Hand-over after the visit to a group of university laboratories.

They want a seven-axis lightweight arm with a quick-connect foot, a wrist camera and a two-finger gripper. It will feed test rigs and open sample bottles while students work beside it. We expect to sell 300 a year. Aim for a works cost of 12,000 euros, complete.

What it must do:
- Carry 4 kg, gripper included, within half its reach all day, and 2 kg, gripper included, at full stretch for a few seconds at a time.
- Reach 800 mm from the shoulder to the tool face, and move the tool face at 1 m/s when stretched out.
- Turn the tool without end, for screw caps.
- Grip things up to 75 mm across, with the camera seeing what is between the fingers.
- Notice a touch anywhere along the arm, and let itself be led by hand.
- If the power is cut, it may sink slowly but not drop, and the gripper must keep hold.

One person carries it between rigs, so it may weigh 11 kg at most with the gripper. Changing rigs should take two minutes. Cables outside the arm have snagged before, and they won't accept them again.

What it meets:
- Bench plates with four M6 screws from below on an 83 mm circle, 39 degrees to either side of the left-right line. The footprint may be 120 x 120 mm, without plugs. There is no room for a control cabinet.
- Their own tools, with a 75 mm body, a 71 mm spigot 3 mm high, four M5 screws on a 63 mm circle and a 4 mm pin.
- A 24 V supply, 155 W at peak, and Ethernet.

The rigs splash, so it must meet IP33.

---

**What the shoulder has to hold**

I start with the arm stretched out level. I set 902 mm from shoulder to tool face, an eighth more than asked. I budget 5.1 kg of arm beyond the shoulder, centred 0.47 m out, 0.9 kg of gripper at 0.97 m, and 1.1 kg in the fingers at 1.03 m. That makes (2.4 + 0.87 + 1.13) x 9.81 = 43 N m. With 4 kg at half reach the shoulder sees 31 N m when the upper arm stands upright, and up to 37 when it lies level with the tool pointing outward. The wrist's bending joint needs 12 N m with 4 kg, whatever the reach.

A joint that held 43 N m all day would need the next larger gear, and would be heavier and wider all along the arm. The brief allows full stretch for seconds only, so I rate the large joint at 32 N m with a peak of 74, and let a thermistor in the winding end the overload. The small joint is rated at 13 N m, with a peak of 34.

One joint size throughout would save drawings. But a small gear, rated at 16 N m, fails at the shoulder. Large joints at the wrist would add 250 g each in bought parts alone, at 0.63, 0.74 and 0.84 m: 5.4 N m more at the shoulder. So there are four large joints, 92 mm across, and three small ones, 70 mm across.

**Joints that turn without end**

Roll and bending joints alternate. Planetary gears are cheaper, but 0.1 degree of backlash at the shoulder is 1.6 mm at the tool. I take strain wave gears of 100 to 1, driven by frameless motors. The large motor gives 0.5 N m: 0.5 x 100 x 0.7 = 35 N m at the output, against 32 rated, and the gear is rated at 34. The small one gives 0.25 N m, or 17.5 N m, against 13. At 80 degrees a second the large motor turns at 1,330 rpm, and the stretched tool face moves at 1.26 m/s.

One crossed roller bearing carries each output. A tilting moment of 74 N m loads the large one by 2 x 74 / 0.0525 = 2.8 kN, against 10.6 kN static. The torque flanges hold by friction, with a dowel only to clock them. Greased, at 0.11, eleven M4 screws of 4.7 kN on a 29 mm circle hold 82 N m at the gear cup. At the torque sensor it is only 79, against a peak of 74: slip is to be tested there.

To feel a touch, each joint drives the next link through a wheel with six spokes, two of them gauged. Motor current alone would be cheaper, but gear friction hides a light touch.

A spring-applied brake in each joint would stop the arm dead, at a cost in length and mass. Slow sinking is allowed, so three transistors short each winding whenever its drive is off.

The output shaft is hollow, with a slip ring of twelve ways in its mouth. A soft hose from the drive board holds the spindle, so small misalignments do no harm. Six ways carry 24 V and ground, two the drives' bus, and four the camera's Ethernet. The harnesses run inside the links, with a keyed plug at each end.

**Six hollow links**

The links sweep from a roll joint sideways into a half-width dome. Carbon fibre would be lighter, but four shapes laid up by hand, 1,800 pieces a year, don't fit the cost aim. Milling can't reach inside a closed, curved shell. I choose investment castings in A356 with 1.8 mm walls, and machine only the ends. Strength doesn't set the wall: taking the forearm's waist as a round tube 55 mm across, 74 N m gives 74,000 / (3.14 x 26.6² x 1.8) = 18.5 MPa, against some 60 that A356-T6 bears in fatigue. Both upper-arm links use one casting, and so do both wrist links.

Each end of a shell slides onto its joint and is held by ten radial screws. Two snap-on half bands hide them. At 4,200 halves a year in two sizes, moulds for PC-ABS pay. The joints' housings, caps and supports are turned from 6061; hubs, rotor shafts and torque sensors are 7075.

**Leaving the rig in two minutes**

The controller lies in the foot, because there is no cabinet. Bolts would dock the arm rigidly but slowly. Instead a block with a coned head stands on the foot, and two hinged jaws draw the arm's collar down onto it, like a V-band. An over-centre lever pulls them shut with 1.5 kN and lies flush in the 92 mm outline. Four set screws take up the play at the block's flat. Ten sprung pins make the electrical joint. A lock screw holds one jaw on the block even if the lever is opened by accident, and costs 14 turns of a key each way.

Foot, block and jaws are machined. The foot's floor is laser-cut. The foot's door and the rear panel's liner are printed in PA12, since 300 a year pays for no mould.

**A hand that keeps hold**

Holding 3.1 kg between two wet rubber pads, at a friction of 0.3, takes 3.1 x 9.81 / 0.6 = 51 N a pad. A motor for each finger would double the drive. I put one worm between two toothed sectors, 50 to 1. At the motor's peak, 1.2 x 50 x 0.47 = 28 N m is shared by two cranks, and over 57 mm links that gives 247 N a pad. That can crush a finger, so the gripper's board caps the motor at about 0.5 N m: 0.5 x 50 x 0.47 / 2 / 0.057 = 103 N a pad, and 137 wide open, where the links stand at 49 degrees and the lever is only 43 mm. ISO/TS 15066 allows 140 N on a hand, and a slippery worm gives more, so each gripper's cap is set below that with a force gauge between the wide-open pads, once the teeth are run in. Whether that turns tight caps is to be tested. The worm's lead angle is 5 degrees, so it needs a friction of about 0.084 to hold without power.

At the uncapped peak the sectors would pull the worm the same way with 1.1 kN together, and the thrust bearing is good for 1.2. The casing splits in the worm's plane, so that worm, motor and cranks go in from the side.

The colour camera sits 66.5 mm off the axis, and sees the middle of the pads 127 mm ahead at 28 degrees, inside its 100-degree lens and past the gripper's base.

**Putting it together**

Each joint is built and calibrated as a unit. The arm then grows outward from the base: plug in the harness, seat the shell, tighten its screws. The bands come after the last joint, then camera and wrist board, and the gripper last. For service the stator slides out and frees the ring gear's screws.

**Against the brief**

- 4 kg within half reach: to be tested with the upper arm upright, where I estimate 31 of 32 N m at the shoulder and 12 of 13 at the wrist. Missed for continuous holding with it level, up to 37. For long holds the controller keeps the elbow up, or well out to the side when the tool works near the bench; where a rig leaves no room for that, the shoulder needs the next larger gear and motor, whose size and mass are to be worked out.
- 2 kg at full stretch: 43 N m is over the rating and under the peak; how long it lasts is to be tested. 4 kg there would take about 64 N m, above the 57 that may be repeated, so the controller reads the load from the torque gauges, and stops the arm before the shoulder comes to 57.
- Reach 902 mm for 800, 1.26 m/s for 1, endless tool axis: met.
- Grip opening: met, 85 mm for 75. Camera's view: met for the middle of the pads; missed at the near ends of the open pads, which the inner links hide. Two colour cameras must replace the one, toward the ends of the pod and each turned to the far pad, and the pod grows with them; their sight lines are to be checked.
- Touch and hand guiding: to be tested, with the force of a blow, which must cap the speed beside students.
- Power cut: sinking speed, how long the charge lasts that keeps the windings shorted, and the worm's hold are to be tested. A sure hold is missed: the friction margin is thin, and the worm is polished after hardening, not ground. The gripper's motor therefore needs a brake that closes without power, which adds length and mass. A key must still wind the fingers open against it, in case they hold a student's hand. The brake's place in the casing is to be worked out, and how the key gets in past a held hand.
- Mass: met, 9.1 of 11 kg, before the changes named here. Footprint: met, 93 x 104 mm within 120 x 120.
- Bench pattern (four M6 on 83 mm), Ethernet, no cabinet, no outside cables: met. Tool pattern: missed for a flat spigot, since the wrist's spring contacts stand 2 mm proud of the face. They must be set back below it, and the gripper's lands brought out to them. The angles of screws and pin are to be asked.
- Two-minute change: to be tested, with the clamp's stiffness under the arm's tipping moment. Each rig needs its own foot and controller; how many to supply is an open question to the laboratories.
- 155 W: the controller slows the arm from 5.5 A, and lets it draw no more than 6 A, 144 W; to be tested. At 6.5 A the first slip ring could see 2.2 A a way, rated 2. At 6 A it sees up to 2.0, so how evenly the three ways share it is to be measured. If one goes over, the 6 A must come down.
- IP33: lip seals, O-rings and felt wipers serve it. The camera pod's vents open on unsealed camera modules, and need a membrane; spray is then to be tested.
- 12,000 euros: not costed; that must come before release. Cast shells, two joint sizes, shared castings and no brakes in the joints serve it. The sectors' throated teeth, milled with a small ball cutter, work against it.

**Open points**

The model that follows has none of these changes yet.
- Release waits for the gripper's brake with its key, the two colour cameras, the vents' membrane and the wrist's contacts, and for the costing.
- It also waits for the shoulder's larger gear and motor, unless the laboratories confirm that every rig leaves the elbow room; they are still to be asked.

design.py (build123d, millimetres) builds the pieces and their assembly, and ends with product, the parts list, where each made piece names the folder of its shop programs. Its other words: bodies: what moves as one, the first standing still; joins: how the copies of a body hold; joints: a tree, each at 0 in the pose drawn; stops: copies that meet at the end of a range; loops: pins that close a linkage; couples: gears, screws, belts and cables; followers: pushed along until they touch; springs: their two ends; cables: drawn only; order: each copy with the way it comes from, and how far; show: about six seconds of the product at work; stands: false if it is held, hung or bolted down; mounted: what a wall, door or bench holds; yearly: how many are made in a year; spec: the ratings, loads, sizes and flows of such a product; drives: what moves each axis; tools: tool points with their payload. Part 1 of 4:

FILE: design.py
"""Seven-axis lightweight arm with quick-connect foot, wrist camera and two-finger gripper."""

import math
from functools import cache
from types import SimpleNamespace as Sizes

from build123d import *


# ---------------------------------------------------------------- axes

BASE_HEIGHT = 156.4  # table to the middle of axis 1's band
SHOULDER_RISE, UPPER_HALF, FOREARM, WRIST = 128.4, 210.4, 208.4, 105.9  # band middle to band middle
SHOULDER_SIDE, ARM_SIDE, WRIST_SIDE = 5.4, 6.4, 0.2  # a bending joint's band lies beside the roll axis
FLANGE = 61.5  # axis 7's band to the tool face
POSE = (0, 43.5, 180, 133.2, 180, -46.8, 40.6)  # angles from the upright arm
LIMIT = (None, 128.9, None, 147.8, None, 120.3, None)  # each way from upright; the roll axes are endless

SEAM = 0.2  # gap on each side of a band or between two covers
SLIP, BOND = 0.04, 0.06  # on the diameter: play of a pilot, glue line
SEAT_PLAY, SPIGOT_PLAY, BEARING_BOND, SEALANT = 0.06, 0.12, 0.03, 0.15  # on the diameter: at the shells, at the tool face, round a thin bearing, round a button or lamp
DOWEL_PRESS, DOWEL_PLAY, JIG_PLAY = 0.03, 0.1, 0.3  # a dowel's seat is reamed under size; its mating hole is over size, and more so where a jig drills the seat
PINCH = 0.03  # a shoulder is faced to suit its crossed roller bearing, and clamps it by this much
LEAD = 0.4  # lead-in chamfers
THIN_BOARD, BOARD = 1.2, 1.6

# ---------------------------------------------------------------- actuators

# Z runs from the motor to the output, with 0 at the band's middle. Screws and dowels are (diameter, length), bearings and seals (bore, outside, width).
LARGE = Sizes(
    name="Large", r=46, half=15, seat=41, spigot=9.5, dome=3.0,  # band radius and half width, shell seat radius and length, fullness of the dome
    bearing=(40, 65, 10), seal=(45, 52, 4), nose=34.3, cap_screw=(3, 10), cap_circle=38.5, cap_start=0,
    gear=20, teeth_d=50.8, ring_d=70, ring_wide=6, ring_circle=31, ring_screw=(3, 14), scallop=6.4, support=35.2, cover_circle=32.5,
    cup_long=14, boss=(20, 36, 3), cup_circle=14.5, cup_screw=(4, 12), cam_circle=12, cam_screw=(2.5, 12),
    motor_d=60, gap_d=43, rotor_bore=33, stack=10, winding=4.5, rim=1.8, rotor_bearing=(30, 37, 4), bearing_boss=21,
    hub_circle=17, hub_screw=(4, 10), dowel=(4, 10), shell_screw=(3, 8), sensor_hub=25, sensor_thick=7, spoke=6,
    rated=32, peak=74, speed=80, gear_rated=34, motor_rated=0.5, static=10.6,
    grams=Sizes(ring=72, cup=20, cam=45, stator=138, rotor=54, outer=93, inner=67))
SMALL = Sizes(
    name="Small", r=35, half=13.5, seat=30.5, spigot=9, dome=2.9,
    bearing=(30, 46, 8), seal=(35, 42, 4), nose=24.6, cap_screw=(2.5, 8), cap_circle=28, cap_start=7.5,  # the cap's screws stand beside the ring gear's
    gear=17, teeth_d=43.2, ring_d=56, ring_wide=5, ring_circle=25, ring_screw=(2.5, 12), scallop=5.3, support=29.4, cover_circle=27.2,
    cup_long=12.5, boss=(17, 29, 2.5), cup_circle=11.5, cup_screw=(3, 10), cam_circle=10.6, cam_screw=(2, 10),
    motor_d=50, gap_d=35, rotor_bore=26, stack=8, winding=4, rim=1.6, rotor_bearing=(25, 32, 4), bearing_boss=17.3,
    hub_circle=13, hub_screw=(3, 8), dowel=(3, 8), shell_screw=(3, 6), sensor_hub=19.5, sensor_thick=5.5, spoke=4,
    rated=13, peak=34, speed=70, gear_rated=16, motor_rated=0.25, static=4.6,
    grams=Sizes(ring=37, cup=13, cam=28, stator=82, rotor=27, outer=30, inner=22))
SIZE = (LARGE, LARGE, LARGE, LARGE, SMALL, SMALL, SMALL)
RATIO = 100
BAND_WALL, BAND_DRAFT = 1.7, 0.6
NOTCH, BARB = (7, 2.7), Sizes(long=3, high=1, root=(0.6, 3.15), tip=(1.9, 2.75), ledge=0.7)  # the band's catch: notch width and depth; the barb's ramps lead it over the shoulder and home, behind its square ledge
SHELL_SCREWS = tuple(range(45, 316, 30))  # none faces the link's neck
SHELL_KEY = Sizes(dowel=(3, 6), angle=15, proud=2.4, z=2.2, notch=4)  # a pin in each seat keys the shell by a notch in its spigot
CAP_SCREWS, CAM_SCREWS, SPOKES = 6, 4, 6
RING_DOWEL, RING_DOWELS, CUP_DOWELS, HUB_DOWELS = (3, 8), (15,), (15,), (30,)  # each flange is centred by its pilot and bears the peak torque by friction; a dowel clocks it
# Even greased (friction 0.11; 4.7 kN in each M4, 2.8 kN in each M3) the large and the small cup hold 82 and 39 N m, the sensors 79 and 36.
RING_SCREWS = tuple(a for a in range(0, 360, 30) if a % 120)  # between the shell's; three places are left to the motor cover's screws
CUP_SCREWS = tuple(range(45, 346, 30))
HUB_SCREWS = tuple(a for a in range(60, 361, 30) if a % 180 != 90)  # between the cup's; two places are left to the sensor board's screws
HOUSING_TOP, BEARING_FLOOR, CLAMP_PLATE, SUPPORT_FLOOR = 0.5, -2, 2.5, 2.5
COVER = Sizes(plate=3, bore=37, wall=1.3, flange=3.2, pilot=1.7, gap=0.3, screws=3, screw=(2, 8), boss=(5, 1.5), notch=(14, 2.5))
O_RING, WIPER = 1, (1.6, 0.5)  # the felt ring's width, and the gap that it is squeezed into
SHAFT_BEARING = (15, 21, 4)
TUBE_D, TUBE_BORE, ROTOR_SHAFT_BORE = 15.8, 8, 16.6  # the hollow output shaft, and the rotor shaft round it
MOTOR_RING = Sizes(seat=25, bore=26.4, d=34, face=2, long=4, poles=28, track=15.1)  # it has as many poles as the motor
OUTPUT_RING = Sizes(sleeve=16.6, d=24.4, face=1.5, long=4, poles=(24, 22), tracks=(10.5, 6.2))  # the phase between its two tracks gives the absolute angle; the motor's ring comes off past it
READER_GAP = 1.7  # from the rings' faces to the drive board
SLIP_RING, SPINDLE = (12.5, 19.5), (5, 5)
WIRE_HOSE = Sizes(bore=4.76, d=6.35, long=46, proud=1.5, hole=6.1)  # a soft coupling: pushed on the slip ring's spindle, squeezed in the drive board's hole
DRIVE_BOARD_D, DRIVE_FLAT, DRIVE_CIRCLE, DRIVE_ANGLES, DRIVE_SCREW = 54, 23.5, 22.3, (45, 135, 270), (2, 4)
SENSOR_BOARD_D, SENSOR_CIRCLE, SENSOR_SCREW, SENSOR_BORE, SPACER = 50, 12, (2, 8), 13.5, (2.2, 4, 2)
GAUGE, GAUGE_ANGLES, GAUGE_PLUGS = (4, 3, 0.2), (90, 270), 20.5
HARNESS_SOCKET, RING_SOCKET, MOTOR_SOCKET = 20, -14, (0, 21.5)  # the sockets' mouths: x for the link's harness and for the slip ring, x and y for the motor
THERMISTOR = Sizes(socket=(6.5, 0.5), axis=1.5, over=2.6)  # x and y of its socket's mouth; how far from the board its wires leave it, and pass over the motor's plug
PLUG_AXIS, UPRIGHT_PLUG = 1, 4.3  # leads leave a lying and an upright plug this far from the board

for s in (LARGE, SMALL):  # heights along the axis
    s.end = s.half + SEAM
    s.tip = s.end - s.spigot
    s.shoulder = s.r - BAND_WALL - SLIP / 2
    s.bearing_top = BEARING_FLOOR + s.bearing[2]
    s.cap_top = s.bearing_top + s.seal[2] + 0.5
    s.cap_flange = s.tip - 1.6
    s.hub_top = s.cap_top + 2
    s.sensor_top = s.hub_top + s.sensor_thick
    s.sensor_board = s.sensor_top + SPACER[2]
    s.web_top = s.sensor_top - 1.5
    s.cup_floor = BEARING_FLOOR - CLAMP_PLATE
    s.ring_back = s.cup_floor - s.cup_long
    s.ring_front = s.ring_back + s.ring_wide
    s.floor = s.ring_back - SUPPORT_FLOOR
    s.shaft_nose = s.ring_back - 0.8
    s.stack_front = s.floor - 2 - s.winding
    s.stack_back = s.stack_front - s.stack
    s.screw_z = s.end - s.spigot / 2
    s.support_end = s.stack_back + COVER.pilot + COVER.gap
    s.cover_back = s.stack_back - s.winding - 0.6 - COVER.plate
    s.ring_face = s.cover_back + READER_GAP
    s.hub_end = s.ring_face + OUTPUT_RING.face
    s.shaft_end = s.ring_face + MOTOR_RING.face
    s.shaft_bearing = s.ring_face + OUTPUT_RING.long
    s.board_back = s.cover_back - THIN_BOARD
    s.hose_end = s.board_back - WIRE_HOSE.proud
    s.slip_ring = s.hose_end + WIRE_HOSE.long + 0.5
    s.coil_room = s.motor_d / 2 - s.rim + 0.4

# ---------------------------------------------------------------- base

FOOT_R, FOOT_HIGH, FOOT_ROOM, FOOT_CEILING = LARGE.r, 39, 37, 33
FOOT_LIP = (0.3, 1.5)
MOUNT_CIRCLE, MOUNT_ANGLES, MOUNT_NOTCH = 41.5, (39, 141, 219, 321), (7, 2)  # four M6, 16 deep, on an 83 circle
DOOR_WIDE, DOOR_HIGH, DOOR_CORNER, DOOR_WALL, DOOR_DEEP = 48, 36, 4.2, 2.5, 26
FLOOR_Z, FLOOR_THICK, EAR, EAR_SCREW = 0.5, 2, (22, 44.3), (40.5, 6)
STANDOFF, STANDOFFS = 8, ((-28, -10), (28, -10), (-19, 27), (19, 27))
DOOR_SCREW_Y = -39.5
PANEL = Sizes(wide=62, back=56, high=100, wall=2, corner=10, screw_x=27.5, screw_z=(8, 28), screw_seat=43)
PANEL_SOCKETS = {"power": (-15.5, 10.6, 10.6), "ethernet": (1, 16.6, 14), "usb": (16, 7.6, 15)}
SOCKET_PEGS = ((-15.5, 51.15, 3), (-4.7, 44.85, 3.25), (6.7, 44.85, 3.25))  # x, y and size of their locating holes
LINER = Sizes(foot=34, wall=1.4)
PANEL_PLUG, DUMP_PLUG = (17, -22), (-15.5, -26)  # on the controller board, in reach through the door's opening
DUMP_RESISTOR = Sizes(at=(-5, 9.5), long=21, wide=16, thick=5, hole=6)  # TO-247, screwed under the foot's ceiling
POWER_BUTTON, LAMPS = (16, 80), ((-8, 62), (8, 62))
CLAMP_TOP, CLAMP_TURN = 78, 15  # the docking blocks lie turned by this angle
BLOCK_R, BLOCK_TOP, BLOCK_FLAT, BLOCK_NECK, BLOCK_CONE = 32, 72, 13, 29.6, 69.5  # the head's underside is a 45 degree cone that starts at this height
BLOCK_ROOM = (28, -9, 66)  # diameter, y, ceiling
BLOCK_SCREWS, BLOCK_DOWELS = ((24, 4), (-24, 4), (19, -17), (-19, -17)), ((23, -9), (-23, -9))
BLOCK_DOWEL_DEEP = (7, 3)  # in the block, and in a blind hole of the foot, so that it is captive
KEY_BLOCK = Sizes(long=30, wide=14, y=28, high=10, corner=6.5)
TUBE_FLOOR, TUBE_WALL, TUBE_RECESS = 8, 2.5, (96, 137)  # the wall is thin between these heights
TUBE_COLLAR = Sizes(top=75, neck=29.2, lead=0.6, span=94, cutter=20, relief=(31, 4.2))  # stands on the block's head; the jaws' lips lie in the groove above it
JAW_BORE, JAW_NOTCH, RIB_R, RIB_LEAD, RIB_RUNS_OUT = 32.3, 32.5, 29.9, 1.5, 6.2  # each jaw's rib is notched like a V-band, and draws collar and head together
RIB_ENDS = ((-80, 45), (110,))  # on the long and the short jaw
JAW_SPRING = Sizes(wire=0.5, d=4, coils=10, free=19, fitted=13, y=6.5, z=75.5)  # 9 N on each jaw: the clamp stays open until the lever shuts it
JAW_PIVOT, JAW_PIVOTS, JAW_SPLIT, JAW_TONGUE = 39, (-105, 135), 80, 69  # angles from the front toward the right
KNUCKLE_Z, PIVOT_PIN, JAW_SWING = (47, 70), (6, 40), 7  # each jaw's knuckle lies between two ears of the locating wall; how far the jaws open
ADJUSTERS = Sizes(screw=(6, 12), x=21, z=(45, 66), gap=0.3)  # in the locating wall, with flat points on the block's flat; set so that the link pulls 1.5 kN
SLOT_Z, SLOT_FLOOR, SLOT_RUNS_OUT = (49.6, 68.2), 34.1, -20
LINK_Z, LINK_INSIDE, LINK_EYE = (54.7, 64), 39.8, 3.5
LEVER_TIP, LEVER_TAIL, LEVER_INSIDE, LEVER_HEEL, LEVER_FORK, LEVER_CORNER = -30, 60, 43, 6, 20, 3
LEVER_PIN, LINK_PINS, CLAMP_PIN, LEVER_SWING = (37.6, 55), ((42.5, 27.5), (42.5, 85.5)), 3, 92  # radius and angle; shut, the link lies 0.4 past centre
LOCK_SCREW = Sizes(screw=(3, 20), angle=50, z=42, tip=25.6, hole=4, turns=(14, 42))  # its tip stands in a hole of the block, so that the long jaw can neither swing nor lift; turns to free the jaw, and to come out
CONTACTS = Sizes(y=-9, long=36, wide=22, screw_x=15, screw_y=5.5, header=(12.7, 5, 2.5), pitch=2.54, high=4.4, way=(26, 15), lead=20, mouth=1)

# ---------------------------------------------------------------- interface and camera, along axis 7

TOOL_R, TOOL_LIP, TOOL_SPIGOT = 37.5, 3, 35.5  # tool face for the gripper: 71 spigot, four M5 on a 63 circle, 4 pin
TOOL_CIRCLE, TOOL_ANGLES, TOOL_PIN = 31.5, (60, 120, 240, 300), (30, 200, 4)
FLARE = (20, 46)
INTERFACE_ROOM, WRIST_BOARD_D, WRIST_CIRCLE, WRIST_LEDGE = 44, 52, 23.7, (21, 5.5)
WRIST_SOCKET, WRIST_PLUGS, CAMERA_PLUG = 13, (17, (137, -72, 72, 165, 195)), (-3.5, -16)  # the harness's x; radius and angles for buttons and lamp; the camera's x and y
WRIST_BOARD_Z = FLANGE + 2 - CONTACTS.high - BOARD
ROUND_BUTTON = Sizes(d=12, z=52, angles=(15, 165), seat=35.5, stem=5)
GUIDE_BUTTON = Sizes(long=17, wide=7, high=6, lift=1.2, deep=5.7, middle=14.5, z=19.5, angles=(137, -17), stem=5)
STATUS_LAMP = Sizes(d=3, z=52, angle=195)
POD = Sizes(half=45.5, crown=-74.7, brow=-68, chin=-50, neck=20, corner=9, back=42.5, seam=55, front=FLANGE + TOOL_LIP, edge=5, wall=2)
POD_TONGUE, POD_SCREW, POD_JOIN = (20, 27), (5, -31), ((-17, -41), (17, -41))
POD_WAY = (5, 49)  # the camera cable's hole: diameter, height
VENTS = Sizes(count=7, first=6.4, pitch=4.6, wide=2.2, long=14, deep=7, slant=15)
WINDOW, LENS_Y = (78, 13, 1), -55.5
DEPTH_MODULE, COLOUR_MODULE, COLOUR_Y = (74.7, 10, 4.7), (8.5, 8.5, 5), -66.5  # the colour camera looks past the gripper's base at the pads
VISION_MODULE, POD_FLOOR = (72, 14, 4), POD.back + POD.wall + 0.5

# ---------------------------------------------------------------- gripper: X across the fingers, Z along the tool axis

CRANK_AT, INNER_AT = (30.6, 54.9), (12.7, 61.4)
CRANK, CRANK_ANGLE, INNER, INNER_ANGLE, GRIP_TRAVEL, CURL = 31.7, -7, 57, 49, 46.1, 25
BASE_TOP, BASE_EDGE, PALM_HALF, PALM_TOP, PALM_EDGE, PALM_COVE = 36, 6, 12.5, 85, 4.5, 6
PALM_OUTLINE = ((36.5, 24), (36.5, 42), (44, 55.5), (24, PALM_TOP))  # right half
CASE_SCREWS = ((31, 39), (24, 74))
GEAR_OUTLINE = ((0, 44), (5, 40), (10, 34.5), (15.5, 32.5), (21, 36), (27, 45), (50, 44), (50, 78), (31, 66), (22, 68.5), (17.5, 78), (14, 77.5), (9.5, 72), (0, 71))  # right half
FORK_DEEP = (19, 11, 13)  # at the crank, the outer pin and the inner pin
BAR, CRANK_THICK, CARRIER_THICK, FORK_WIDE, FORK_PLAY = 12, 10, 14, 24, 0.2
CRANK_FORK = Sizes(hub=18, tail=8, blend=8, floor=7.5, play=0.1)  # inside the casing
CHEEK = Sizes(inside=13.9, outside=17.5, boss=19.5, boss_long=8, bridge=32, waist=38, holes=(19, 27, 48), hole_d=2)
PIN_D, PIN_PLAY, PIN_GROOVE, PIN_LONG, BUSH = 5, 0.04, (4, 0.75), 28, (5, 7, 10)
AXLE_PLAY = 0.05  # in the front casing; the rear one places the cranks' axles
STOP_PIN, STOP_ALONG = (4, 20), 11
CARRIER_ARM = Sizes(inside=-1.1, outside=5.4, high=37, screws=(13.5, 29.5), dowel=21.5, grooves=(22.5, 26.5))
FINGERTIP = Sizes(foot=7, long=37.5, wide=22, thick=5, corner=5, pad=1.5)
PALM_PAD = (30, 20, 4.5, 2)  # length, width, height, depth of its vee
MODULE, SECTOR_TEETH, SECTOR_SPAN, SECTOR_THICK, SECTOR_DOWEL, BACKLASH = 1, 50, 10, 6, 12, 0.06
WORM_D = 2 * CRANK_AT[0] - MODULE * SECTOR_TEETH  # one worm between both sectors, since the casing's screws leave no room for a cross shaft
SECTOR_RIM, SECTOR_FOOT, SECTOR_ROOT = 1.5, 0.8, 1.3  # in modules: the rim's height beside the throat; how deep the flanks and the round root go
WORM = Sizes(foot=35, hub=43, start=48, end=64, chamfer=2.2, neck=8.3, journal=72, tip=80, shaft=5, screw=(4, 4))
WORM_BEARING, THRUST, THRUST_WASHER = (5, 16, 5), (5, 12, 4), 1.3  # a thrust bearing at each end would bear even the 1.1 kN of the motor's uncapped peak
GEAR_MOTOR = Sizes(side=36, foot=11, long=20, shaft=10.5, play=0.3)
SHIM = (6, 12, 0.5)  # DIN 988, chosen from 0.1 to 1 thick to leave the worm 0.05 of end play
GRIPPER_BOARD = Sizes(d=50, z=2, circle=23, screw=290, room=(20.5, 8.5))
LIGHT_PIPE = Sizes(d=3, z=6.2, long=17)  # from the board's lamp to the middle of the front
PIVOT_BOSS, PIVOT_SHOULDER = 8.2, 4  # the inner link's screws stand on bosses, which are the springs' arbors too
SPRING = Sizes(wire=1, coil=11, turns=3, recess=(12.5, 3.3), tail=9, hook=(22, -6.5), preload=95)  # wound up by the preload when the fingers are open

# ---------------------------------------------------------------- sketches, holes and standard parts

PITCH = {2: 0.4, 2.5: 0.45, 3: 0.5, 4: 0.7, 5: 0.8, 6: 1.0}
CLEARANCE = {2: 2.4, 2.5: 2.9, 3: 3.4, 4: 4.5, 5: 5.5}
CAP_HEAD = {2: 3.8, 2.5: 4.5, 3: 5.5, 4: 7, 5: 8.5}
BUTTON_HEAD = {2.5: (4.7, 1.3), 3: (5.7, 1.65)}
SUNK_HEAD = 2.24  # ISO 10642, in thread diameters
UP = (Align.CENTER, Align.CENTER, Align.MIN)
DOWN = (Align.CENTER, Align.CENTER, Align.MAX)
FLIP = Rot(180, 0, 0)


def polar(r, angle, at=(0, 0)):
    return (at[0] + r * math.cos(math.radians(angle)), at[1] + r * math.sin(math.radians(angle)))


def front(r, angle):
    """A point of the base, at an angle from the front toward the right."""
    return polar(r, angle - 90)


def ring_of(r, count, z, start=0, down=False):
    """Places on a bolt circle, with Z out of the face."""
    return around(r, [start + 360 * k / count for k in range(count)], z, down)


def around(r, angles, z, down=False):
    return [Pos(*polar(r, a), z) * (FLIP if down else Pos()) for a in angles]


def radial(r, angles, z):
    """Places on a cylinder, with Z outward."""
    return [Rot(0, 0, a) * Pos(r, 0, z) * Rot(0, 90, 0) for a in angles]


def profile(*corners):
    """Half section of a turned piece: corners (radius, z), or (radius, z, chamfer)."""
    points = []
    for before, corner, after in zip(corners[-1:] + corners[:-1], corners, corners[1:] + corners[:1]):
        at = Vector(corner[:2])
        points += [at + (Vector(other[:2]) - at).normalized() * corner[2] for other in (before, after)] if corner[2:] else [at]
    return Plane.XZ * Face(Wire.make_polygon(points))


def ring(bore, outside, z0, z1, edge=0.3):
    return profile((bore / 2, z0, edge), (outside / 2, z0, edge), (outside / 2, z1, edge), (bore / 2, z1, edge))


def bow(inside, outside, start, end):
    """A part of a ring in the base's plan, between two angles."""
    start, end = sorted((start, end))
    arcs = [Edge.make_three_point_arc(*(front(r, a) for a in (start, (start + end) / 2, end))) for r in (inside, outside)]
    return Face(Wire([*arcs, *(Edge.make_line(front(inside, a), front(outside, a)) for a in (start, end))]))


def holes(places, d, depth, **more):
    """A pattern of holes. more: through, tap (depth of thread), ream, sink (diameter), bore (diameter, depth)."""
    return Sizes(**{"places": places, "d": d, "depth": depth, "through": False, "tap": 0, "ream": False, "sink": 0, "bore": None, **more})


def tapped(places, d, grip, through=False):
    """Threads for screws that go in by grip."""
    if through:
        return holes(places, d, grip, tap=grip, through=True)
    return holes(places, d, round(grip + 4 * PITCH[d], 1), tap=round(grip + 2 * PITCH[d], 1))


def clear(places, d, wall, **head):
    return holes(places, CLEARANCE[d], wall, through=True, **head)


def dowel_seats(places, d, depth, through=False):
    return holes(places, round(d - DOWEL_PRESS, 2), depth if through else depth + 0.8, through=through, ream=True)


def sunk(places, d, wall, deeper=0.0):
    return clear(places, d, wall, sink=SUNK_HEAD * d + 2 * deeper)


def drills(*patterns):
    """What the drills take away, as one solid a hole."""
    tools = []
    for h in patterns:
        r = (h.d - PITCH[h.d] if h.tap and not h.through else h.d) / 2
        mouth = [(h.sink / 2 + 0.1, 0.1), (h.d / 2, (h.d - h.sink) / 2)] if h.sink else [(h.d / 2, 0.1)]
        if h.bore:
            mouth = [(h.bore[0] / 2, 0.1), (h.bore[0] / 2, -h.bore[1]), (h.d / 2, -h.bore[1])]
        thread = [(h.d / 2, -h.tap), (r, -h.tap)] if r < h.d / 2 else []
        point = 0 if h.through else r * math.tan(math.radians(31))
        tool = Solid.revolve(profile((0, 0.1), *mouth, *thread, (r, -h.depth), (0, -h.depth - point)), 360, Axis.Z)
        tools += [place * tool for place in h.places]
    return tools


def socket(across, z):
    return Plane.XY.offset(z) * Face(Wire.make_polygon([polar(across / math.sqrt(3), 60 * k) for k in range(6)]))


@cache
def cap_screw(d, length):
    with BuildPart() as screw:
        revolve(profile((0, -length), (d / 2, -length, 0.12 * d), (d / 2, 0), (CAP_HEAD[d] / 2, 0), (CAP_HEAD[d] / 2, d, 0.1 * d), (0, d)), Axis.Z)
        extrude(socket(0.8 * d, d), 0.55 * d, dir=(0, 0, -1), mode=Mode.SUBTRACT)
    return screw.part


@cache
def sunk_screw(d, length):
    head = SUNK_HEAD * d / 2
    with BuildPart() as screw:
        revolve(profile((0, -length), (d / 2, -length, 0.1 * d), (d / 2, d / 2 - head), (head, 0), (0, 0)), Axis.Z)
        extrude(socket(0.65 * d, 0), 0.4 * d, dir=(0, 0, -1), mode=Mode.SUBTRACT)
    return screw.part


@cache
def button_screw(d, length):
    head, high = BUTTON_HEAD[d]
    with BuildPart() as screw:
        revolve(profile((0, -length), (d / 2, -length, 0.12 * d), (d / 2, 0), (head / 2, 0), (head / 2, 0.2 * high), (0.4 * head, 0.65 * high), (0.24 * head, high), (0, high)), Axis.Z)
        extrude(socket(0.6 * d, high), 0.7 * high, dir=(0, 0, -1), mode=Mode.SUBTRACT)
    return screw.part


@cache
def set_screw(d, length):
    with BuildPart() as screw:
        revolve(profile((0, -length), (d / 2, -length, 0.12 * d), (d / 2, 0), (0, 0)), Axis.Z)
        extrude(socket(d / 2, 0), 0.5 * d, dir=(0, 0, -1), mode=Mode.SUBTRACT)
    return screw.part


@cache
def shoulder_screw(shoulder, length, d, thread, head, high):
    r = shoulder / 2 - SLIP / 2
    with BuildPart() as screw:
        revolve(profile((0, -length - thread), (d / 2, -length - thread, 0.12 * d), (d / 2, -length), (r, -length), (r, 0), (head / 2, 0), (head / 2, high, 0.3), (0, high)), Axis.Z)
        extrude(socket(shoulder / 2, high), 0.7 * high, dir=(0, 0, -1), mode=Mode.SUBTRACT)
    return screw.part


@cache
def dowel(d, length):
    with BuildPart() as pin:
        revolve(profile((0, 0), (d / 2, 0, 0.1 * d), (d / 2, length, 0.1 * d), (0, length)), Axis.Z)
    return pin.part


@cache
def sleeve(bore, outside, wide, edge=0.3):
    with BuildPart() as bush:
        revolve(ring(bore, outside, 0, wide, edge), Axis.Z)
    return bush.part


def inner_ring(bore, outside, wide):
    return sleeve(bore, (bore + outside) / 2 - 0.2 * (outside - bore), wide)


def outer_ring(bore, outside, wide):
    """With the balls and their shields."""
    inside, race = (bore + outside) / 4 - 0.1 * (outside - bore) + 0.05, (bore + outside) / 4 + 0.1 * (outside - bore)
    with BuildPart() as outer:
        revolve(profile((inside, 0.3), (race, 0.3), (race, 0), (outside / 2, 0, 0.3), (outside / 2, wide, 0.3), (race, wide), (race, wide - 0.3), (inside, wide - 0.3)), Axis.Z)
    return outer.part


def round_board(d, thick, patterns, bore=0, flat=0):
    with BuildPart() as board:
        with BuildSketch():
            Circle(d / 2)
            if bore:
                Circle(bore / 2, mode=Mode.SUBTRACT)
            if flat:
                with Locations((0, -flat)):
                    Rectangle(d, d, align=(Align.CENTER, Align.MAX), mode=Mode.SUBTRACT)
            with Locations(*patterns):
                Circle(1.1, mode=Mode.SUBTRACT)
        extrude(amount=thick)
    return board.part


def make_insert():
    with BuildPart() as insert:
        revolve(ring(3, 4, -4, 0, 0.1), Axis.Z)
    return insert.part

# ---------------------------------------------------------------- link shells

# A shell lies along X from its roll band, with its dome toward +Y.
# Rows: x and y of the widest line, half width, y of the back, x and y of the hollow side, fullness.
SHELL_WALL = 1.8  # thin investment castings in A356-T6 here
SHOULDER_SHELL = Sizes(roll=LARGE, bend=LARGE, length=SHOULDER_RISE, side=SHOULDER_SIDE, back=50, rows=[
    (27, 0, 46, 46, 27, -45, 2.0), (40, 3, 45.8, 47, 41, -39, 2.1), (52, 10, 45.7, 48, 54, -25, 2.3), (63, 17, 45.7, 49, 63, -8, 2.5),
    (76, 21, 45.8, 49.6, 69, 4, 2.7), (90, 22, 45.8, 50, 73, 8.5, 2.9), (104, 21, 45.9, 50, 75.5, 10, 3.0)])
UPPER_SHELL = Sizes(roll=LARGE, bend=LARGE, length=UPPER_HALF, side=ARM_SIDE, back=49, rows=[
    (34, 0, 45.7, 46, 33, -45, 2.0), (60, 3, 43.5, 46, 56, -40, 2.1), (87, 10, 39.5, 47, 77, -29, 2.2), (113, 17, 36.7, 48, 95, -14, 2.4),
    (140, 21, 36.9, 49, 114, -1, 2.6), (166, 20, 39.2, 49, 134, 7, 2.8), (186, 18, 42.2, 49, 148, 9, 3.0)])
FOREARM_SHELL = Sizes(roll=SMALL, bend=LARGE, length=FOREARM, side=ARM_SIDE, back=49, rows=[
    (34, 0, 34.8, 35, 34, -35, 2.0), (60, 4, 33.5, 38, 57, -31, 2.1), (86, 11, 31.6, 42, 78, -22, 2.2), (112, 18, 31.1, 45, 97, -10, 2.4),
    (138, 22, 33, 48, 116, 1, 2.6), (164, 21, 36.8, 49, 134, 7, 2.8), (184, 18, 41.2, 49, 147, 9, 3.0)])
WRIST_SHELL = Sizes(roll=SMALL, bend=SMALL, length=WRIST, side=WRIST_SIDE, back=53.5, rows=[
    (24, 0, 34.8, 35, 25, -34.8, 2.0), (34, 1, 34, 36.5, 38, -33.6, 2.1), (43, 6, 32.9, 40.5, 48, -29, 2.2), (51, 14, 32.7, 45, 55, -17, 2.4),
    (59, 21, 33.1, 49, 60, -1, 2.5), (66, 25, 33.5, 51, 61, 8, 2.7), (76, 26, 34.1, 53, 64, 12.6, 2.9)])
DOME_TILTS = (90, 66, 46, 29, 14, 0)  # the last sections fan over the dome and come to lie on its rim
DOME_LEAN, DOME_LIFT, RIM_COLLAR = 0.25, 8, 0.6  # how far back (in radii) and how high the widest line leaves the rim; the rim's collar on the hollow side


def face_of(shell):
    """Y of the rim against which the bending joint's band lies."""
    return shell.bend.half + SEAM - shell.side


def slopes(points):
    """Unit tangents along a row of points in a plane."""
    pairs = [(points[max(k - 1, 0)], points[min(k + 1, len(points) - 1)]) for k in range(len(points))]
    return [((b[0] - a[0]) / math.dist(a, b), (b[1] - a[1]) / math.dist(a, b)) for a, b in pairs]


def sections(shell, wall):
    """Rows (widest x, y, z, back x, y, hollow side x, y, fullness) from the roll band to the dome's rim; with a wall, those of the room inside."""
    r, start = shell.roll.r, shell.roll.half + SEAM
    neck = [(start, 0, r, r, start, -r, 2), *shell.rows]
    flank, back, hollow = (slopes([(row[i], row[j]) for row in neck])[1:] for i, j in ((0, 2), (0, 3), (4, 5)))
    rows = [(start + wall, 0, r - wall, start + wall, r - wall, start + wall, wall - r, 2)]
    for (x, y, z, top, hx, hy, n), f, b, h in zip(shell.rows, flank, back, hollow):
        thick = wall * (1 + 0.12 * (n - 2))
        rows.append((x, y + wall * (n - 2) / 2, z - thick / f[0], x, top - wall / b[0], hx - thick * h[1], hy + thick * h[0], n))
    r, face, n = shell.bend.r - wall, face_of(shell) + wall, shell.bend.dome
    high = shell.back - wall - face
    flare = (shell.bend.r - shell.rows[-1][2]) / (shell.length - shell.rows[-1][0]) * DOME_LEAN * r
    for tilt in DOME_TILTS:
        k, c, s = tilt / 90, math.cos(math.radians(tilt)), math.sin(math.radians(tilt))
        reach = ((c / r) ** n + (s / high) ** n) ** (-1 / n)
        corner = ((math.hypot(reach * c, r) / r) ** n + (reach * s / high) ** n) ** (-1 / n)
        rows.append((shell.length - DOME_LEAN * r * k, face + (DOME_LIFT - wall / 2) * k, r - 0.6 * flare * k * k, shell.length + reach * c, face + reach * s,
                     shell.length - r - (0.1 * r + wall) * k, face + RIM_COLLAR * k * (2 - k), -math.log(2) / math.log(corner)))
    return rows


def even(rows, count=25):
    """Rows at even steps, on curves that pass through the given ones and never overshoot them."""
    steps = [math.dist(a[3:5], b[3:5]) for a, b in zip(rows, rows[1:])]
    rates = [[(v - u) / h for u, v in zip(a, b)] for a, b, h in zip(rows, rows[1:], steps)]
    bends = [rates[0], *([2 * p * q / (p + q) if p * q > 0 else 0 for p, q in zip(a, b)] for a, b in zip(rates, rates[1:])), rates[-1]]
    out = []
    for i in range(count):
        s, k = i * sum(steps) / (count - 1), 0
        while k < len(steps) - 1 and s > steps[k]:
            s, k = s - steps[k], k + 1
        t, h = s / steps[k], steps[k]
        out.append([(1 + 2 * t) * (1 - t) ** 2 * a + t * (1 - t) ** 2 * h * p + t * t * (3 - 2 * t) * b + t * t * (t - 1) * h * q
                    for a, b, p, q in zip(rows[k], rows[k + 1], bends[k], bends[k + 1])])
    return out


def arch(foot, crown, n, flare, spans=10):
    """Half a section, from the widest line over the crown to the other widest line. n: 2 an ellipse, 3 full."""
    rise, points = Vector(crown[0] - foot[0], crown[1] - foot[1]), []
    for k in range(spans + 1):
        c, s = math.cos(k * math.pi / spans), abs(math.sin(k * math.pi / spans))
        swell = (abs(c) ** n + s ** n) ** (-1 / n)
        c, s = c * swell, s * swell
        points.append(Vector(foot[0], foot[1], c * (foot[2] + flare * rise.X * s * abs(c))) + rise * s)
    ways = [(rise * way + Vector(0, 0, flare * rise.X)) * (math.pi / spans) for way in (1, -1)]
    return Edge.make_spline(points, ways, parameters=list(range(spans + 1)), scale=False)


def skin(shell, wall=0.0):
    """The shell's outer body, or with a wall the room inside it."""
    rows = even(sections(shell, wall))
    flares = [0, *(dz / dx for dx, dz in slopes([(row[0], row[2]) for row in rows])[1:-1]), 0]
    return Solid.make_loft([Wire([arch(row[:3], row[3:5], row[7], flare), arch(row[:3], row[5:7], 2, flare)]) for row, flare in zip(rows, flares)])


def mouths(shell):
    """Each end's plane, with Z out of the shell, and its joint's sizes."""
    return ((Plane((shell.roll.half + SEAM, 0, 0), x_dir=(0, 0, 1), z_dir=(-1, 0, 0)), shell.roll),
            (Plane((shell.length, face_of(shell), 0), x_dir=(-1, 0, 0), z_dir=(0, -1, 0)), shell.bend))


def spigot_radius(joint):
    return joint.r - BAND_WALL - SEAM


def spigot_holes(joint, z):
    """The countersunk screws that hold a spigot on an actuator."""
    return sunk(radial(spigot_radius(joint), SHELL_SCREWS, z), joint.shell_screw[0], spigot_radius(joint) - joint.seat + 0.3, deeper=0.15)


def key_notch(joint, end):
    """The notch for a seat's key pin; end lies on the spigot's end, with Z out of it."""
    with BuildSketch(mode=Mode.PRIVATE) as notch:
        with PolarLocations(joint.seat + 1.5, 1, -SHELL_KEY.angle):
            Rectangle(9, SHELL_KEY.dowel[0] + SEAT_PLAY)
    return end * notch.sketch


def shell_holes(shell):
    patterns = [spigot_holes(joint, joint.end - joint.screw_z) for _, joint in mouths(shell)]
    for pattern, (mouth, _) in zip(patterns, mouths(shell)):
        pattern.places = [mouth.location * place for place in pattern.places]
    return patterns


def link_shell(shell):
    with BuildPart() as link:
        add(skin(shell))
        add(skin(shell, SHELL_WALL), mode=Mode.SUBTRACT)
        for mouth, joint in mouths(shell):
            with BuildSketch(mouth):
                Circle(spigot_radius(joint))
            extrude(amount=joint.spigot)
            bore = profile((0, -SHELL_WALL), (joint.seat, -SHELL_WALL), (joint.seat, joint.spigot - LEAD), (joint.seat + LEAD, joint.spigot), (0, joint.spigot))
            revolve(mouth * bore, Axis(mouth.origin, mouth.z_dir), mode=Mode.SUBTRACT)
            extrude(key_notch(joint, mouth.offset(joint.spigot).location), -SHELL_KEY.notch, mode=Mode.SUBTRACT)
        add(drills(*shell_holes(shell)), mode=Mode.SUBTRACT)
    return link.part


def make_shoulder_shell():
    return link_shell(SHOULDER_SHELL)


def make_upper_arm_shell():
    return link_shell(UPPER_SHELL)


def make_forearm_shell():
    return link_shell(FOREARM_SHELL)


def make_wrist_shell():
    return link_shell(WRIST_SHELL)

# ---------------------------------------------------------------- actuator pieces, in two sizes


def seat_holes(s, z, through=0.0):
    """Threads for a shell's screws."""
    grip = s.shell_screw[1] + 0.15 - (spigot_radius(s) - s.seat)
    return tapped(radial(s.seat, SHELL_SCREWS, z), s.shell_screw[0], through or grip, through=bool(through))


def key_seat(s, side, through=0.0):
    """For the pin that keys a shell; side is 1 at the output and -1 at the motor."""
    d, length = SHELL_KEY.dowel
    return dowel_seats(radial(s.seat, [side * SHELL_KEY.angle], side * (s.tip + SHELL_KEY.z)), d, through or length - SHELL_KEY.proud, through=bool(through))


def housing_holes(s):
    return [tapped(ring_of(s.cap_circle, CAP_SCREWS, HOUSING_TOP, s.cap_start), s.cap_screw[0], s.cap_screw[1] - s.cap_flange + HOUSING_TOP),
            tapped(around(s.ring_circle, RING_SCREWS, s.ring_front, down=True), s.ring_screw[0], s.ring_screw[1] - s.ring_wide - SUPPORT_FLOOR),
            seat_holes(s, -s.screw_z),
            dowel_seats(around(s.ring_circle, RING_DOWELS, s.ring_front, down=True), RING_DOWEL[0], RING_DOWEL[1] / 2),
            key_seat(s, -1)]


def housing(s):
    """Carries the shell's seat, the output bearing and the ring gear."""
    seat, bearing, cup_room = s.seat - SEAT_PLAY / 2, s.bearing[1] / 2, s.teeth_d / 2 + 1
    race = (s.bearing[0] + s.bearing[1]) / 4 + 0.9
    lip = [(cup_room, BEARING_FLOOR - 1.8), (race, BEARING_FLOOR - 1.8)] if race < cup_room else []
    with BuildPart() as body:
        revolve(profile((seat, -s.end, LEAD), (seat, -s.tip), (s.shoulder, -s.tip, 0.2), (s.shoulder, HOUSING_TOP, 0.2), (bearing, HOUSING_TOP, 0.2),
                        (bearing, BEARING_FLOOR), (race, BEARING_FLOOR), *lip[::-1], (max(race, cup_room), s.ring_front, 0.2),
                        (s.ring_d / 2, s.ring_front), (s.ring_d / 2, -s.end, 0.3)), Axis.Z)
        with BuildSketch(Plane.XY.offset(HOUSING_TOP)):
            with PolarLocations(s.shoulder, 2):
                RectangleRounded(2 * NOTCH[1], NOTCH[0], 1.6)
        extrude(amount=-HOUSING_TOP - s.tip, mode=Mode.SUBTRACT)
        add(drills(*housing_holes(s)), mode=Mode.SUBTRACT)
    return body.part


def cap_holes(s):
    return [sunk(ring_of(s.cap_circle, CAP_SCREWS, s.cap_flange, s.cap_start), s.cap_screw[0], s.cap_flange - HOUSING_TOP)]


def bearing_cap(s):
    """Clamps the output bearing and holds the lip seal; an O-ring is crushed in the chamfer of its mouth."""
    lip = max(s.seal[1] / 2, (s.bearing[0] + s.bearing[1]) / 4 + 0.9)  # bears on the outer ring only
    relief = [(s.seal[1] / 2, s.bearing_top + 0.4), (lip, s.bearing_top + 0.4)] if lip > s.seal[1] / 2 else []
    with BuildPart() as cap:
        revolve(profile((s.bearing[1] / 2, HOUSING_TOP, 1.4 * O_RING), (s.shoulder, HOUSING_TOP, 0.2), (s.shoulder, s.cap_flange, 0.2), (s.nose, s.cap_flange),
                        (s.nose, s.cap_top, LEAD), (s.seal[1] / 2, s.cap_top, LEAD), *relief, (lip, s.bearing_top - PINCH), (s.bearing[1] / 2, s.bearing_top - PINCH)), Axis.Z)
        add(drills(*cap_holes(s)), mode=Mode.SUBTRACT)
    return cap.part


def hub_holes(s):
    return [tapped(around(s.hub_circle, HUB_SCREWS, s.hub_top), s.hub_screw[0], s.hub_screw[1] - sensor_under_head(s)),
            tapped(around(s.cup_circle, CUP_SCREWS, BEARING_FLOOR, down=True), s.cup_screw[0], s.cup_screw[1] - s.boss[2] - CLAMP_PLATE),
            dowel_seats(around(s.hub_circle, HUB_DOWELS, s.hub_top), s.dowel[0], s.dowel[1] / 2),
            dowel_seats(around(s.cup_circle, CUP_DOWELS, BEARING_FLOOR, down=True), s.dowel[0], s.dowel[1] - s.boss[2] - CLAMP_PLATE)]


def output_hub(s):
    """Output flange and hollow shaft in one; the slip ring sits in its mouth."""
    pilot, pilot_end, flange = s.boss[0] / 2 - SLIP / 2, s.cup_floor - s.boss[2], s.seal[0] / 2
    journal, shoulder = SHAFT_BEARING[0] / 2, s.shaft_bearing + SHAFT_BEARING[2]
    nest = (SLIP_RING[0] + BOND) / 2
    with BuildPart() as hub:
        revolve(profile((TUBE_BORE / 2, s.hub_end, 0.3), (journal, s.hub_end, LEAD), (journal, shoulder), (TUBE_D / 2, shoulder), (TUBE_D / 2, pilot_end),
                        (pilot, pilot_end, 0.3), (pilot, BEARING_FLOOR), (s.bearing[0] / 2, BEARING_FLOOR, LEAD), (s.bearing[0] / 2, s.bearing_top - PINCH), (flange, s.bearing_top - PINCH),
                        (flange, s.hub_top, 0.6), (nest, s.hub_top, LEAD), (nest, s.slip_ring), (TUBE_BORE / 2, s.slip_ring)), Axis.Z)
        add(drills(*hub_holes(s)), mode=Mode.SUBTRACT)
    return hub.part


def cup_holes(s, z, thick):
    """For the screws and the dowel that go through the cup's boss and the clamp plate."""
    return [clear(around(s.cup_circle, CUP_SCREWS, z), s.cup_screw[0], thick), holes(around(s.cup_circle, CUP_DOWELS, z), s.dowel[0] + JIG_PLAY, thick, through=True)]


def plate_blank(s):
    with BuildSketch(mode=Mode.PRIVATE) as blank:
        Circle(s.seal[0] / 2)
        Circle(s.boss[0] / 2 + 0.15, mode=Mode.SUBTRACT)
    return blank.sketch


def clamp_plate(s):
    """Lies between cup and hub, and clamps the output bearing's inner ring."""
    with BuildPart() as plate:
        extrude(plate_blank(s), CLAMP_PLATE)
        add(drills(*cup_holes(s, CLAMP_PLATE, CLAMP_PLATE)), mode=Mode.SUBTRACT)
    return plate.part


def support_holes(s):
    return [clear(around(s.ring_circle, RING_SCREWS, s.floor, down=True), s.ring_screw[0], SUPPORT_FLOOR),
            tapped(ring_of(s.cover_circle, COVER.screws, s.support_end, down=True), COVER.screw[0], COVER.screw[1] - COVER.flange - COVER.gap)]


def stator_support(s):
    """Centred on the ring gear; holds the rotor's bearing, and the stator, which slides out to free the ring gear's screws."""
    bore, end, bearing, bearing_back = (s.motor_d + SLIP) / 2, s.support_end, (s.rotor_bearing[1] + BEARING_BOND) / 2, s.floor - s.rotor_bearing[2]
    skirt, skirt_end, relief = s.ring_d / 2 + 1.8, -s.end - 0.5, s.teeth_d / 2 + 0.8
    with BuildPart() as support:
        revolve(profile((s.support, end), (s.support, s.floor), (skirt, s.floor, LEAD), (skirt, skirt_end, 0.2), (s.ring_d / 2, skirt_end, 0.3), (s.ring_d / 2, s.ring_back),
                        (relief, s.ring_back), (relief, s.ring_back - 0.5), (bearing - 1, s.ring_back - 0.5), (bearing - 1, s.floor), (bearing, s.floor),
                        (bearing, bearing_back, 0.3), (s.coil_room, bearing_back), (s.coil_room, s.stack_front), (bore, s.stack_front), (bore, end, LEAD)), Axis.Z)
        with BuildSketch(Plane.XY.offset(s.floor)):  # room for the end windings
            Circle(s.coil_room)
            Circle(s.bearing_boss, mode=Mode.SUBTRACT)
        extrude(amount=-s.rotor_bearing[2], mode=Mode.SUBTRACT)
        with BuildSketch(Plane.XY.offset(s.floor)) as flutes:  # the wall is thin between the screws
            Circle(s.support + 8)
            Circle(bore + 1.8, mode=Mode.SUBTRACT)
            with Locations(*around(s.ring_circle, RING_SCREWS, 0)):
                Circle(s.support - s.ring_circle - 0.1, mode=Mode.SUBTRACT)
            with PolarLocations(s.cover_circle, COVER.screws):
                Circle(s.support - s.cover_circle - 0.1, mode=Mode.SUBTRACT)
            fillet(flutes.vertices().filter_by(lambda v: Vector(v.X, v.Y).length < s.support), 3.2)
        extrude(amount=end - s.floor, mode=Mode.SUBTRACT)
        with BuildSketch(Plane.XY.offset(s.floor)):  # ways for the ring gear's screws
            with Locations(*around(s.ring_circle, RING_SCREWS, 0)):
                Circle(s.scallop / 2)
        extrude(amount=end - s.floor, mode=Mode.SUBTRACT)
        add(drills(*support_holes(s)), mode=Mode.SUBTRACT)
    return support.part


def shaft_holes(s):
    return [tapped(ring_of(s.cam_circle, CAM_SCREWS, s.shaft_nose), s.cam_screw[0], s.cam_screw[1] - (s.ring_front + 0.3 - s.shaft_nose))]


def rotor_shaft(s):
    journal, bearing_back, seat = s.rotor_bearing[0] / 2, s.floor - s.rotor_bearing[2], (s.rotor_bore - BOND) / 2
    ring_back, ring_seat = s.ring_face + MOTOR_RING.long, (MOTOR_RING.seat - BOND) / 2
    bore, pocket = (SHAFT_BEARING[1] + BEARING_BOND) / 2, s.shaft_bearing + SHAFT_BEARING[2]
    with BuildPart() as shaft:
        revolve(profile((ROTOR_SHAFT_BORE / 2, s.shaft_nose, 0.2), (journal, s.shaft_nose, 0.3), (journal, bearing_back), (journal + 1, bearing_back), (journal + 1, bearing_back - 0.8),
                        (seat + 1.5, bearing_back - 0.8), (seat + 1.5, s.stack_front), (seat, s.stack_front), (seat, ring_back, 0.2), (ring_seat, ring_back),
                        (ring_seat, s.shaft_end, 0.3), (bore, s.shaft_end, 0.3), (bore, pocket), (bore - 0.9, pocket), (bore - 0.9, pocket + 0.5), (ROTOR_SHAFT_BORE / 2, pocket + 0.5)), Axis.Z)
        add(drills(*shaft_holes(s)), mode=Mode.SUBTRACT)
    return shaft.part


def cover_holes(s):
    return [tapped(around(DRIVE_CIRCLE, DRIVE_ANGLES, s.cover_back, down=True), DRIVE_SCREW[0], COVER.plate, through=True),
            clear(ring_of(s.cover_circle, COVER.screws, s.stack_back + COVER.pilot - COVER.flange, down=True), COVER.screw[0], COVER.flange)]

def motor_cover(s):
    """Centred on the stator, which it clamps in its support; the drive board stands clear of it on three bosses."""
    pilot, skirt, bore = (s.motor_d + SLIP) / 2, s.coil_room + COVER.wall, COVER.bore / 2
    front_face, back, inside = s.stack_back + COVER.pilot, s.cover_back + COVER.boss[1], s.cover_back + COVER.plate
    with BuildPart() as cover:
        revolve(profile((bore, back), (skirt, back), (skirt, front_face - COVER.flange), (s.support, front_face - COVER.flange, 0.2), (s.support, front_face, 0.2),
                        (pilot, front_face, 0.3), (pilot, s.stack_back), (s.coil_room, s.stack_back), (s.coil_room, inside), (bore, inside)), Axis.Z)
        with BuildSketch(Plane.XY.offset(s.cover_back)):
            with Locations(*(polar(DRIVE_CIRCLE, a) for a in DRIVE_ANGLES)):
                Circle(COVER.boss[0] / 2)
        extrude(amount=COVER.boss[1])
        with BuildSketch(Plane.XY.offset(s.cover_back)):  # way for the motor's leads
            with Locations((MOTOR_SOCKET[0], 0)):
                Rectangle(COVER.notch[0], s.r, align=(Align.CENTER, Align.MIN))
        extrude(amount=s.stack_back - COVER.notch[1] - s.cover_back, mode=Mode.SUBTRACT)
        add(drills(*cover_holes(s)), mode=Mode.SUBTRACT)
    return cover.part


def sensor_under_head(s):
    return s.sensor_thick - s.hub_screw[0] - 0.2


def sensor_holes(s):
    d = s.hub_screw[0]
    return [clear(around(s.hub_circle, HUB_SCREWS, s.sensor_top), d, s.sensor_thick, bore=(CAP_HEAD[d] + 0.5, d + 0.2)),
            tapped(ring_of(SENSOR_CIRCLE, 2, s.sensor_top, 90), SENSOR_SCREW[0], s.sensor_thick, through=True),
            seat_holes(s, s.screw_z, through=s.seat - s.nose - 0.3),
            holes(around(s.hub_circle, HUB_DOWELS, s.sensor_top), s.dowel[0] + DOWEL_PLAY, s.sensor_thick, through=True, ream=True),
            key_seat(s, 1, through=s.seat - s.nose - 0.3)]


def torque_sensor(s):
    """A spoked wheel: its hub is screwed to the output, its rim carries the next shell, and gauges read the spokes."""
    seat, rim, flange, under = s.seat - SEAT_PLAY / 2, s.nose + 0.5, s.shoulder - 0.5, s.cap_top + 0.5
    pilot = s.seal[0] / 2 + SLIP / 2
    with BuildPart() as sensor:
        revolve(profile((rim, s.cap_flange + 0.5, 0.2), (flange, s.cap_flange + 0.5), (flange, s.tip), (seat, s.tip), (seat, s.end, LEAD), (seat - 1.5, s.end), (seat - 1.5, s.web_top, LEAD),
                        (s.sensor_hub - 2, s.web_top), (s.sensor_hub - 2, s.sensor_top, 0.2), (SENSOR_BORE / 2, s.sensor_top, 0.3), (SENSOR_BORE / 2, s.hub_top),
                        (pilot, s.hub_top), (pilot, under, 0.3), (rim, under)), Axis.Z)
        with BuildSketch(Plane.XY.offset(s.web_top)) as windows:
            Circle(rim - 0.4)
            Circle(s.sensor_hub, mode=Mode.SUBTRACT)
            for k in range(SPOKES // 2):
                Rectangle(2 * s.r, s.spoke, rotation=30 + 60 * k, mode=Mode.SUBTRACT)
            fillet(windows.vertices(), 2.1)
        extrude(amount=under - s.web_top, mode=Mode.SUBTRACT)
        add(drills(*sensor_holes(s)), mode=Mode.SUBTRACT)
    return sensor.part


def half_band(s):
    """Two of them snap over a joint's screws, with a barb at each end."""
    inside, draft = s.r - BAND_WALL, s.half * math.tan(math.radians(BAND_DRAFT))
    with BuildPart() as band:
        revolve(profile((inside, 0), (inside + draft, -s.half), (s.r - draft, -s.half), (s.r, 0), (s.r - draft, s.half), (inside + draft, s.half)), Axis.Z, 180)
        with BuildSketch():
            root, tip = inside + 0.1, inside - BARB.high
            for i in (1, -1):
                Polygon(*[(i * root, BARB.root[0]), (i * root, BARB.root[1]), (i * (inside - BARB.ledge), BARB.root[1]), (i * tip, BARB.tip[1]), (i * tip, BARB.tip[0])][::i], align=None)
        extrude(amount=-BARB.long)
        with BuildSketch(Plane.YZ):  # draft on the ends
            Polygon((-1, -s.half), (0.03 + draft, -s.half), (0.03, 0), (0.03 + draft, s.half), (-1, s.half), align=None)
        extrude(amount=s.r + 1, both=True, mode=Mode.SUBTRACT)
    return band.part


def make_large_housing():
    return housing(LARGE)


def make_small_housing():
    return housing(SMALL)


def make_large_bearing_cap():
    return bearing_cap(LARGE)


def make_small_bearing_cap():
    return bearing_cap(SMALL)


def make_large_output_hub():
    return output_hub(LARGE)


def make_small_output_hub():
    return output_hub(SMALL)


def make_large_clamp_plate():
    return clamp_plate(LARGE)


def make_small_clamp_plate():
    return clamp_plate(SMALL)


def make_large_stator_support():
    return stator_support(LARGE)


def make_small_stator_support():
    return stator_support(SMALL)


def make_large_rotor_shaft():
    return rotor_shaft(LARGE)


def make_small_rotor_shaft():
    return rotor_shaft(SMALL)


def make_large_motor_cover():
    return motor_cover(LARGE)


def make_small_motor_cover():
    return motor_cover(SMALL)


def make_large_torque_sensor():
    return torque_sensor(LARGE)


def make_small_torque_sensor():
    return torque_sensor(SMALL)


def make_large_half_band():
    return half_band(LARGE)


def make_small_half_band():
    return half_band(SMALL)


def make_drive_board():
    """Its top faces away from the motor; the encoder readers are on its underside."""
    return round_board(DRIVE_BOARD_D, THIN_BOARD, [polar(DRIVE_CIRCLE, -a) for a in DRIVE_ANGLES], WIRE_HOSE.hole, DRIVE_FLAT)


def make_sensor_board():
    return round_board(SENSOR_BOARD_D, THIN_BOARD, [polar(SENSOR_CIRCLE, a) for a in (90, 270)], SENSOR_BORE)


# Bought parts of the actuators


def ring_gear(s):
    with BuildPart() as gear:
        revolve(ring(1.002 * s.teeth_d, s.ring_d - SLIP / 2, s.ring_back, s.ring_front, LEAD), Axis.Z)  # the fine teeth are drawn as a smooth face
        add(drills(clear(around(s.ring_circle, RING_SCREWS, s.ring_front), s.ring_screw[0], s.ring_wide),
                   holes(around(s.ring_circle, RING_DOWELS, s.ring_front), RING_DOWEL[0] + DOWEL_PLAY, s.ring_wide, through=True)), mode=Mode.SUBTRACT)
    return gear.part


def flexible_cup(s):
    r, bore, boss, inside = 0.4965 * s.teeth_d, s.boss[0] / 2, s.boss[1] / 2, s.cup_floor - s.boss[2]
    with BuildPart() as cup:
        revolve(profile((bore, s.cup_floor, 0.3), (boss, s.cup_floor), (boss, s.cup_floor - 0.5), (r, s.cup_floor - 0.5, 1.2), (r, s.ring_back), (r - 0.6, s.ring_back),
                        (r - 0.6, s.cup_floor - 1.1, 0.9), (boss, s.cup_floor - 1.1), (boss, inside), (bore, inside)), Axis.Z)
        add(drills(*cup_holes(s, s.cup_floor, s.boss[2])), mode=Mode.SUBTRACT)
    return cup.part


def wave_generator(s):
    """The cam with its flexible bearing; its hub is centred on the rotor shaft and clamps the rotor bearing."""
    r, top, back, pilot = 0.4965 * s.teeth_d - 0.65, s.ring_front + 0.3, s.ring_back + 0.3, s.rotor_bearing[0] / 2 + SLIP / 2
    with BuildPart() as cam:
        revolve(profile((ROTOR_SHAFT_BORE / 2, top), (r - 4.5, top), (r - 4.5, top - 1.5), (r - 1.2, top - 1.5), (r - 1.2, top), (r, top, 0.3), (r, back, 0.3), (pilot + 1, back),
                        (pilot + 1, s.floor), (pilot, s.floor), (pilot, s.shaft_nose), (ROTOR_SHAFT_BORE / 2, s.shaft_nose)), Axis.Z)
        add(drills(sunk(ring_of(s.cam_circle, CAM_SCREWS, top), s.cam_screw[0], top - s.shaft_nose)), mode=Mode.SUBTRACT)
    return cam.part


def stator(s):
    inside, outside = s.gap_d / 2 + 0.5, s.motor_d / 2 - s.rim
    with BuildPart() as iron:
        revolve(ring(s.gap_d, s.motor_d, s.stack_back, s.stack_front), Axis.Z)
        revolve(ring(2 * inside, 2 * outside, s.stack_back - s.winding, s.stack_front + s.winding, 1.2), Axis.Z)
    return iron.part


def magnet_rotor(s):
    return sleeve(s.rotor_bore, s.gap_d - 1.2, s.stack)


def roller_ring(s, outer):
    """One ring of the crossed roller bearing; the rollers and seals go with the outer one."""
    bore, outside, wide = s.bearing
    middle = (bore + outside) / 4
    if outer:
        section = profile((middle + 0.7, 0), (outside / 2, 0, 0.5), (outside / 2, wide, 0.5), (middle + 0.7, wide), (middle + 0.7, wide - 1), (middle - 0.6, wide - 1), (middle - 0.6, 1), (middle + 0.7, 1))
    else:
        section = profile((bore / 2, 0, 0.5), (middle - 0.65, 0), (middle - 0.65, wide), (bore / 2, wide, 0.5))
    with BuildPart() as race:
        revolve(section, Axis.Z)
    return race.part


def lip_seal(s):
    bore, outside, wide = (v / k for v, k in zip(s.seal, (2, 2, 1)))
    with BuildPart() as seal:
        revolve(profile((outside, 0, 0.3), (outside, wide), (bore + 0.8, wide), (bore, 1.2), (bore, 0.6), (bore + 0.8, 0.6), (bore + 1.7, wide - 1.2), (outside - 1, wide - 1.2), (outside - 1, 0)), Axis.Z)
    return seal.part


def o_ring(s):
    with BuildPart() as cord:
        Torus(s.bearing[1] / 2 + O_RING / 2, O_RING / 2)
    return cord.part


def wiper(s):
    """Keeps spray out of the running gap between bearing cap and torque sensor."""
    outside = 2 * (s.shoulder - 0.7)
    return sleeve(outside - 2 * WIPER[0], outside, WIPER[1], 0.05)


def make_motor_encoder_ring():
    m = MOTOR_RING
    with BuildPart() as target:
        revolve(profile((m.bore / 2, 0), (m.d / 2, 0, 0.2), (m.d / 2, m.long, 0.2), (m.seat / 2, m.long, 0.2), (m.seat / 2, m.face), (m.bore / 2, m.face)), Axis.Z)
    return target.part


def make_output_encoder_ring():
    """Its sleeve is bonded on the hollow shaft, up to the shaft's bearing, with a retaining compound that a puller undoes."""
    o, bore = OUTPUT_RING, (SHAFT_BEARING[0] + BEARING_BOND) / 2
    with BuildPart() as target:
        revolve(profile((TUBE_BORE / 2, 0), (o.d / 2, 0), (o.d / 2, o.face), (o.sleeve / 2, o.face), (o.sleeve / 2, o.long), (bore, o.long, 0.2), (bore, o.face), (TUBE_BORE / 2, o.face)), Axis.Z)
    return target.part


def make_slip_ring_body():
    with BuildPart() as body:
        revolve(profile((SPINDLE[0] / 2 + 0.03, 0), (SLIP_RING[0] / 2, 0, LEAD), (SLIP_RING[0] / 2, SLIP_RING[1], LEAD), (0, SLIP_RING[1]), (0, SLIP_RING[1] - 2), (SPINDLE[0] / 2 + 0.03, SLIP_RING[1] - 2)), Axis.Z)
    return body.part


def make_slip_ring_spindle():
    with BuildPart() as spindle:
        revolve(profile((0, -SPINDLE[1]), (SPINDLE[0] / 2, -SPINDLE[1], 0.3), (SPINDLE[0] / 2, SLIP_RING[1] - 2.1), (0, SLIP_RING[1] - 2.1)), Axis.Z)
    return spindle.part


def make_strain_gauge():
    with BuildPart() as gauge:
        Box(*GAUGE, align=UP)
    return gauge.part

# ---------------------------------------------------------------- foot and quick-connect clamp

DOCK = Rot(0, 0, CLAMP_TURN)
JAW_FOOT, JAW_TOP = FOOT_HIGH + 0.4, CLAMP_TOP - 0.3
TUBE_TOP = BASE_HEIGHT - LARGE.end
WALL_FOOT, WALL_FACE = FOOT_HIGH + SEAM, BLOCK_FLAT + ADJUSTERS.gap
SPRING_END = math.sqrt(JAW_BORE ** 2 - (JAW_SPRING.y + JAW_SPRING.d / 2) ** 2)
KNUCKLE = FOOT_R - JAW_PIVOT
KNUCKLE_AT = front(JAW_PIVOT, JAW_PIVOTS[1] - CLAMP_TURN)  # on the dock; the other lies across from it
KNUCKLE_ROOM = (KNUCKLE_AT[0] - KNUCKLE - 0.3, KNUCKLE_AT[1] + KNUCKLE + 3.2)
FLOOR_TOP = FLOOR_Z + FLOOR_THICK
CONTROLLER_Z = FLOOR_Z + STANDOFF
PAD_Z, SPRUNG_Z = BLOCK_TOP - BOARD, BLOCK_TOP + CONTACTS.high
EAR_SCREWS = [(i * EAR_SCREW[0], j * EAR_SCREW[1]) for i in (1, -1) for j in (1, -1)]
PAD_SCREWS = [(i * CONTACTS.screw_x, i * CONTACTS.screw_y) for i in (1, -1)]
SPRUNG_SCREWS = [(x, -y) for x, y in PAD_SCREWS]
AT_CONTACTS = DOCK * Pos(0, CONTACTS.y, 0)


def panel_screws(y):
    return [Pos(i * PANEL.screw_x, y, z) * Rot(-90, 0, 0) for i in (1, -1) for z in PANEL.screw_z]


def on_dock(points, z, down=False):
    return [DOCK * Pos(*p, z) * (FLIP if down else Pos()) for p in points]
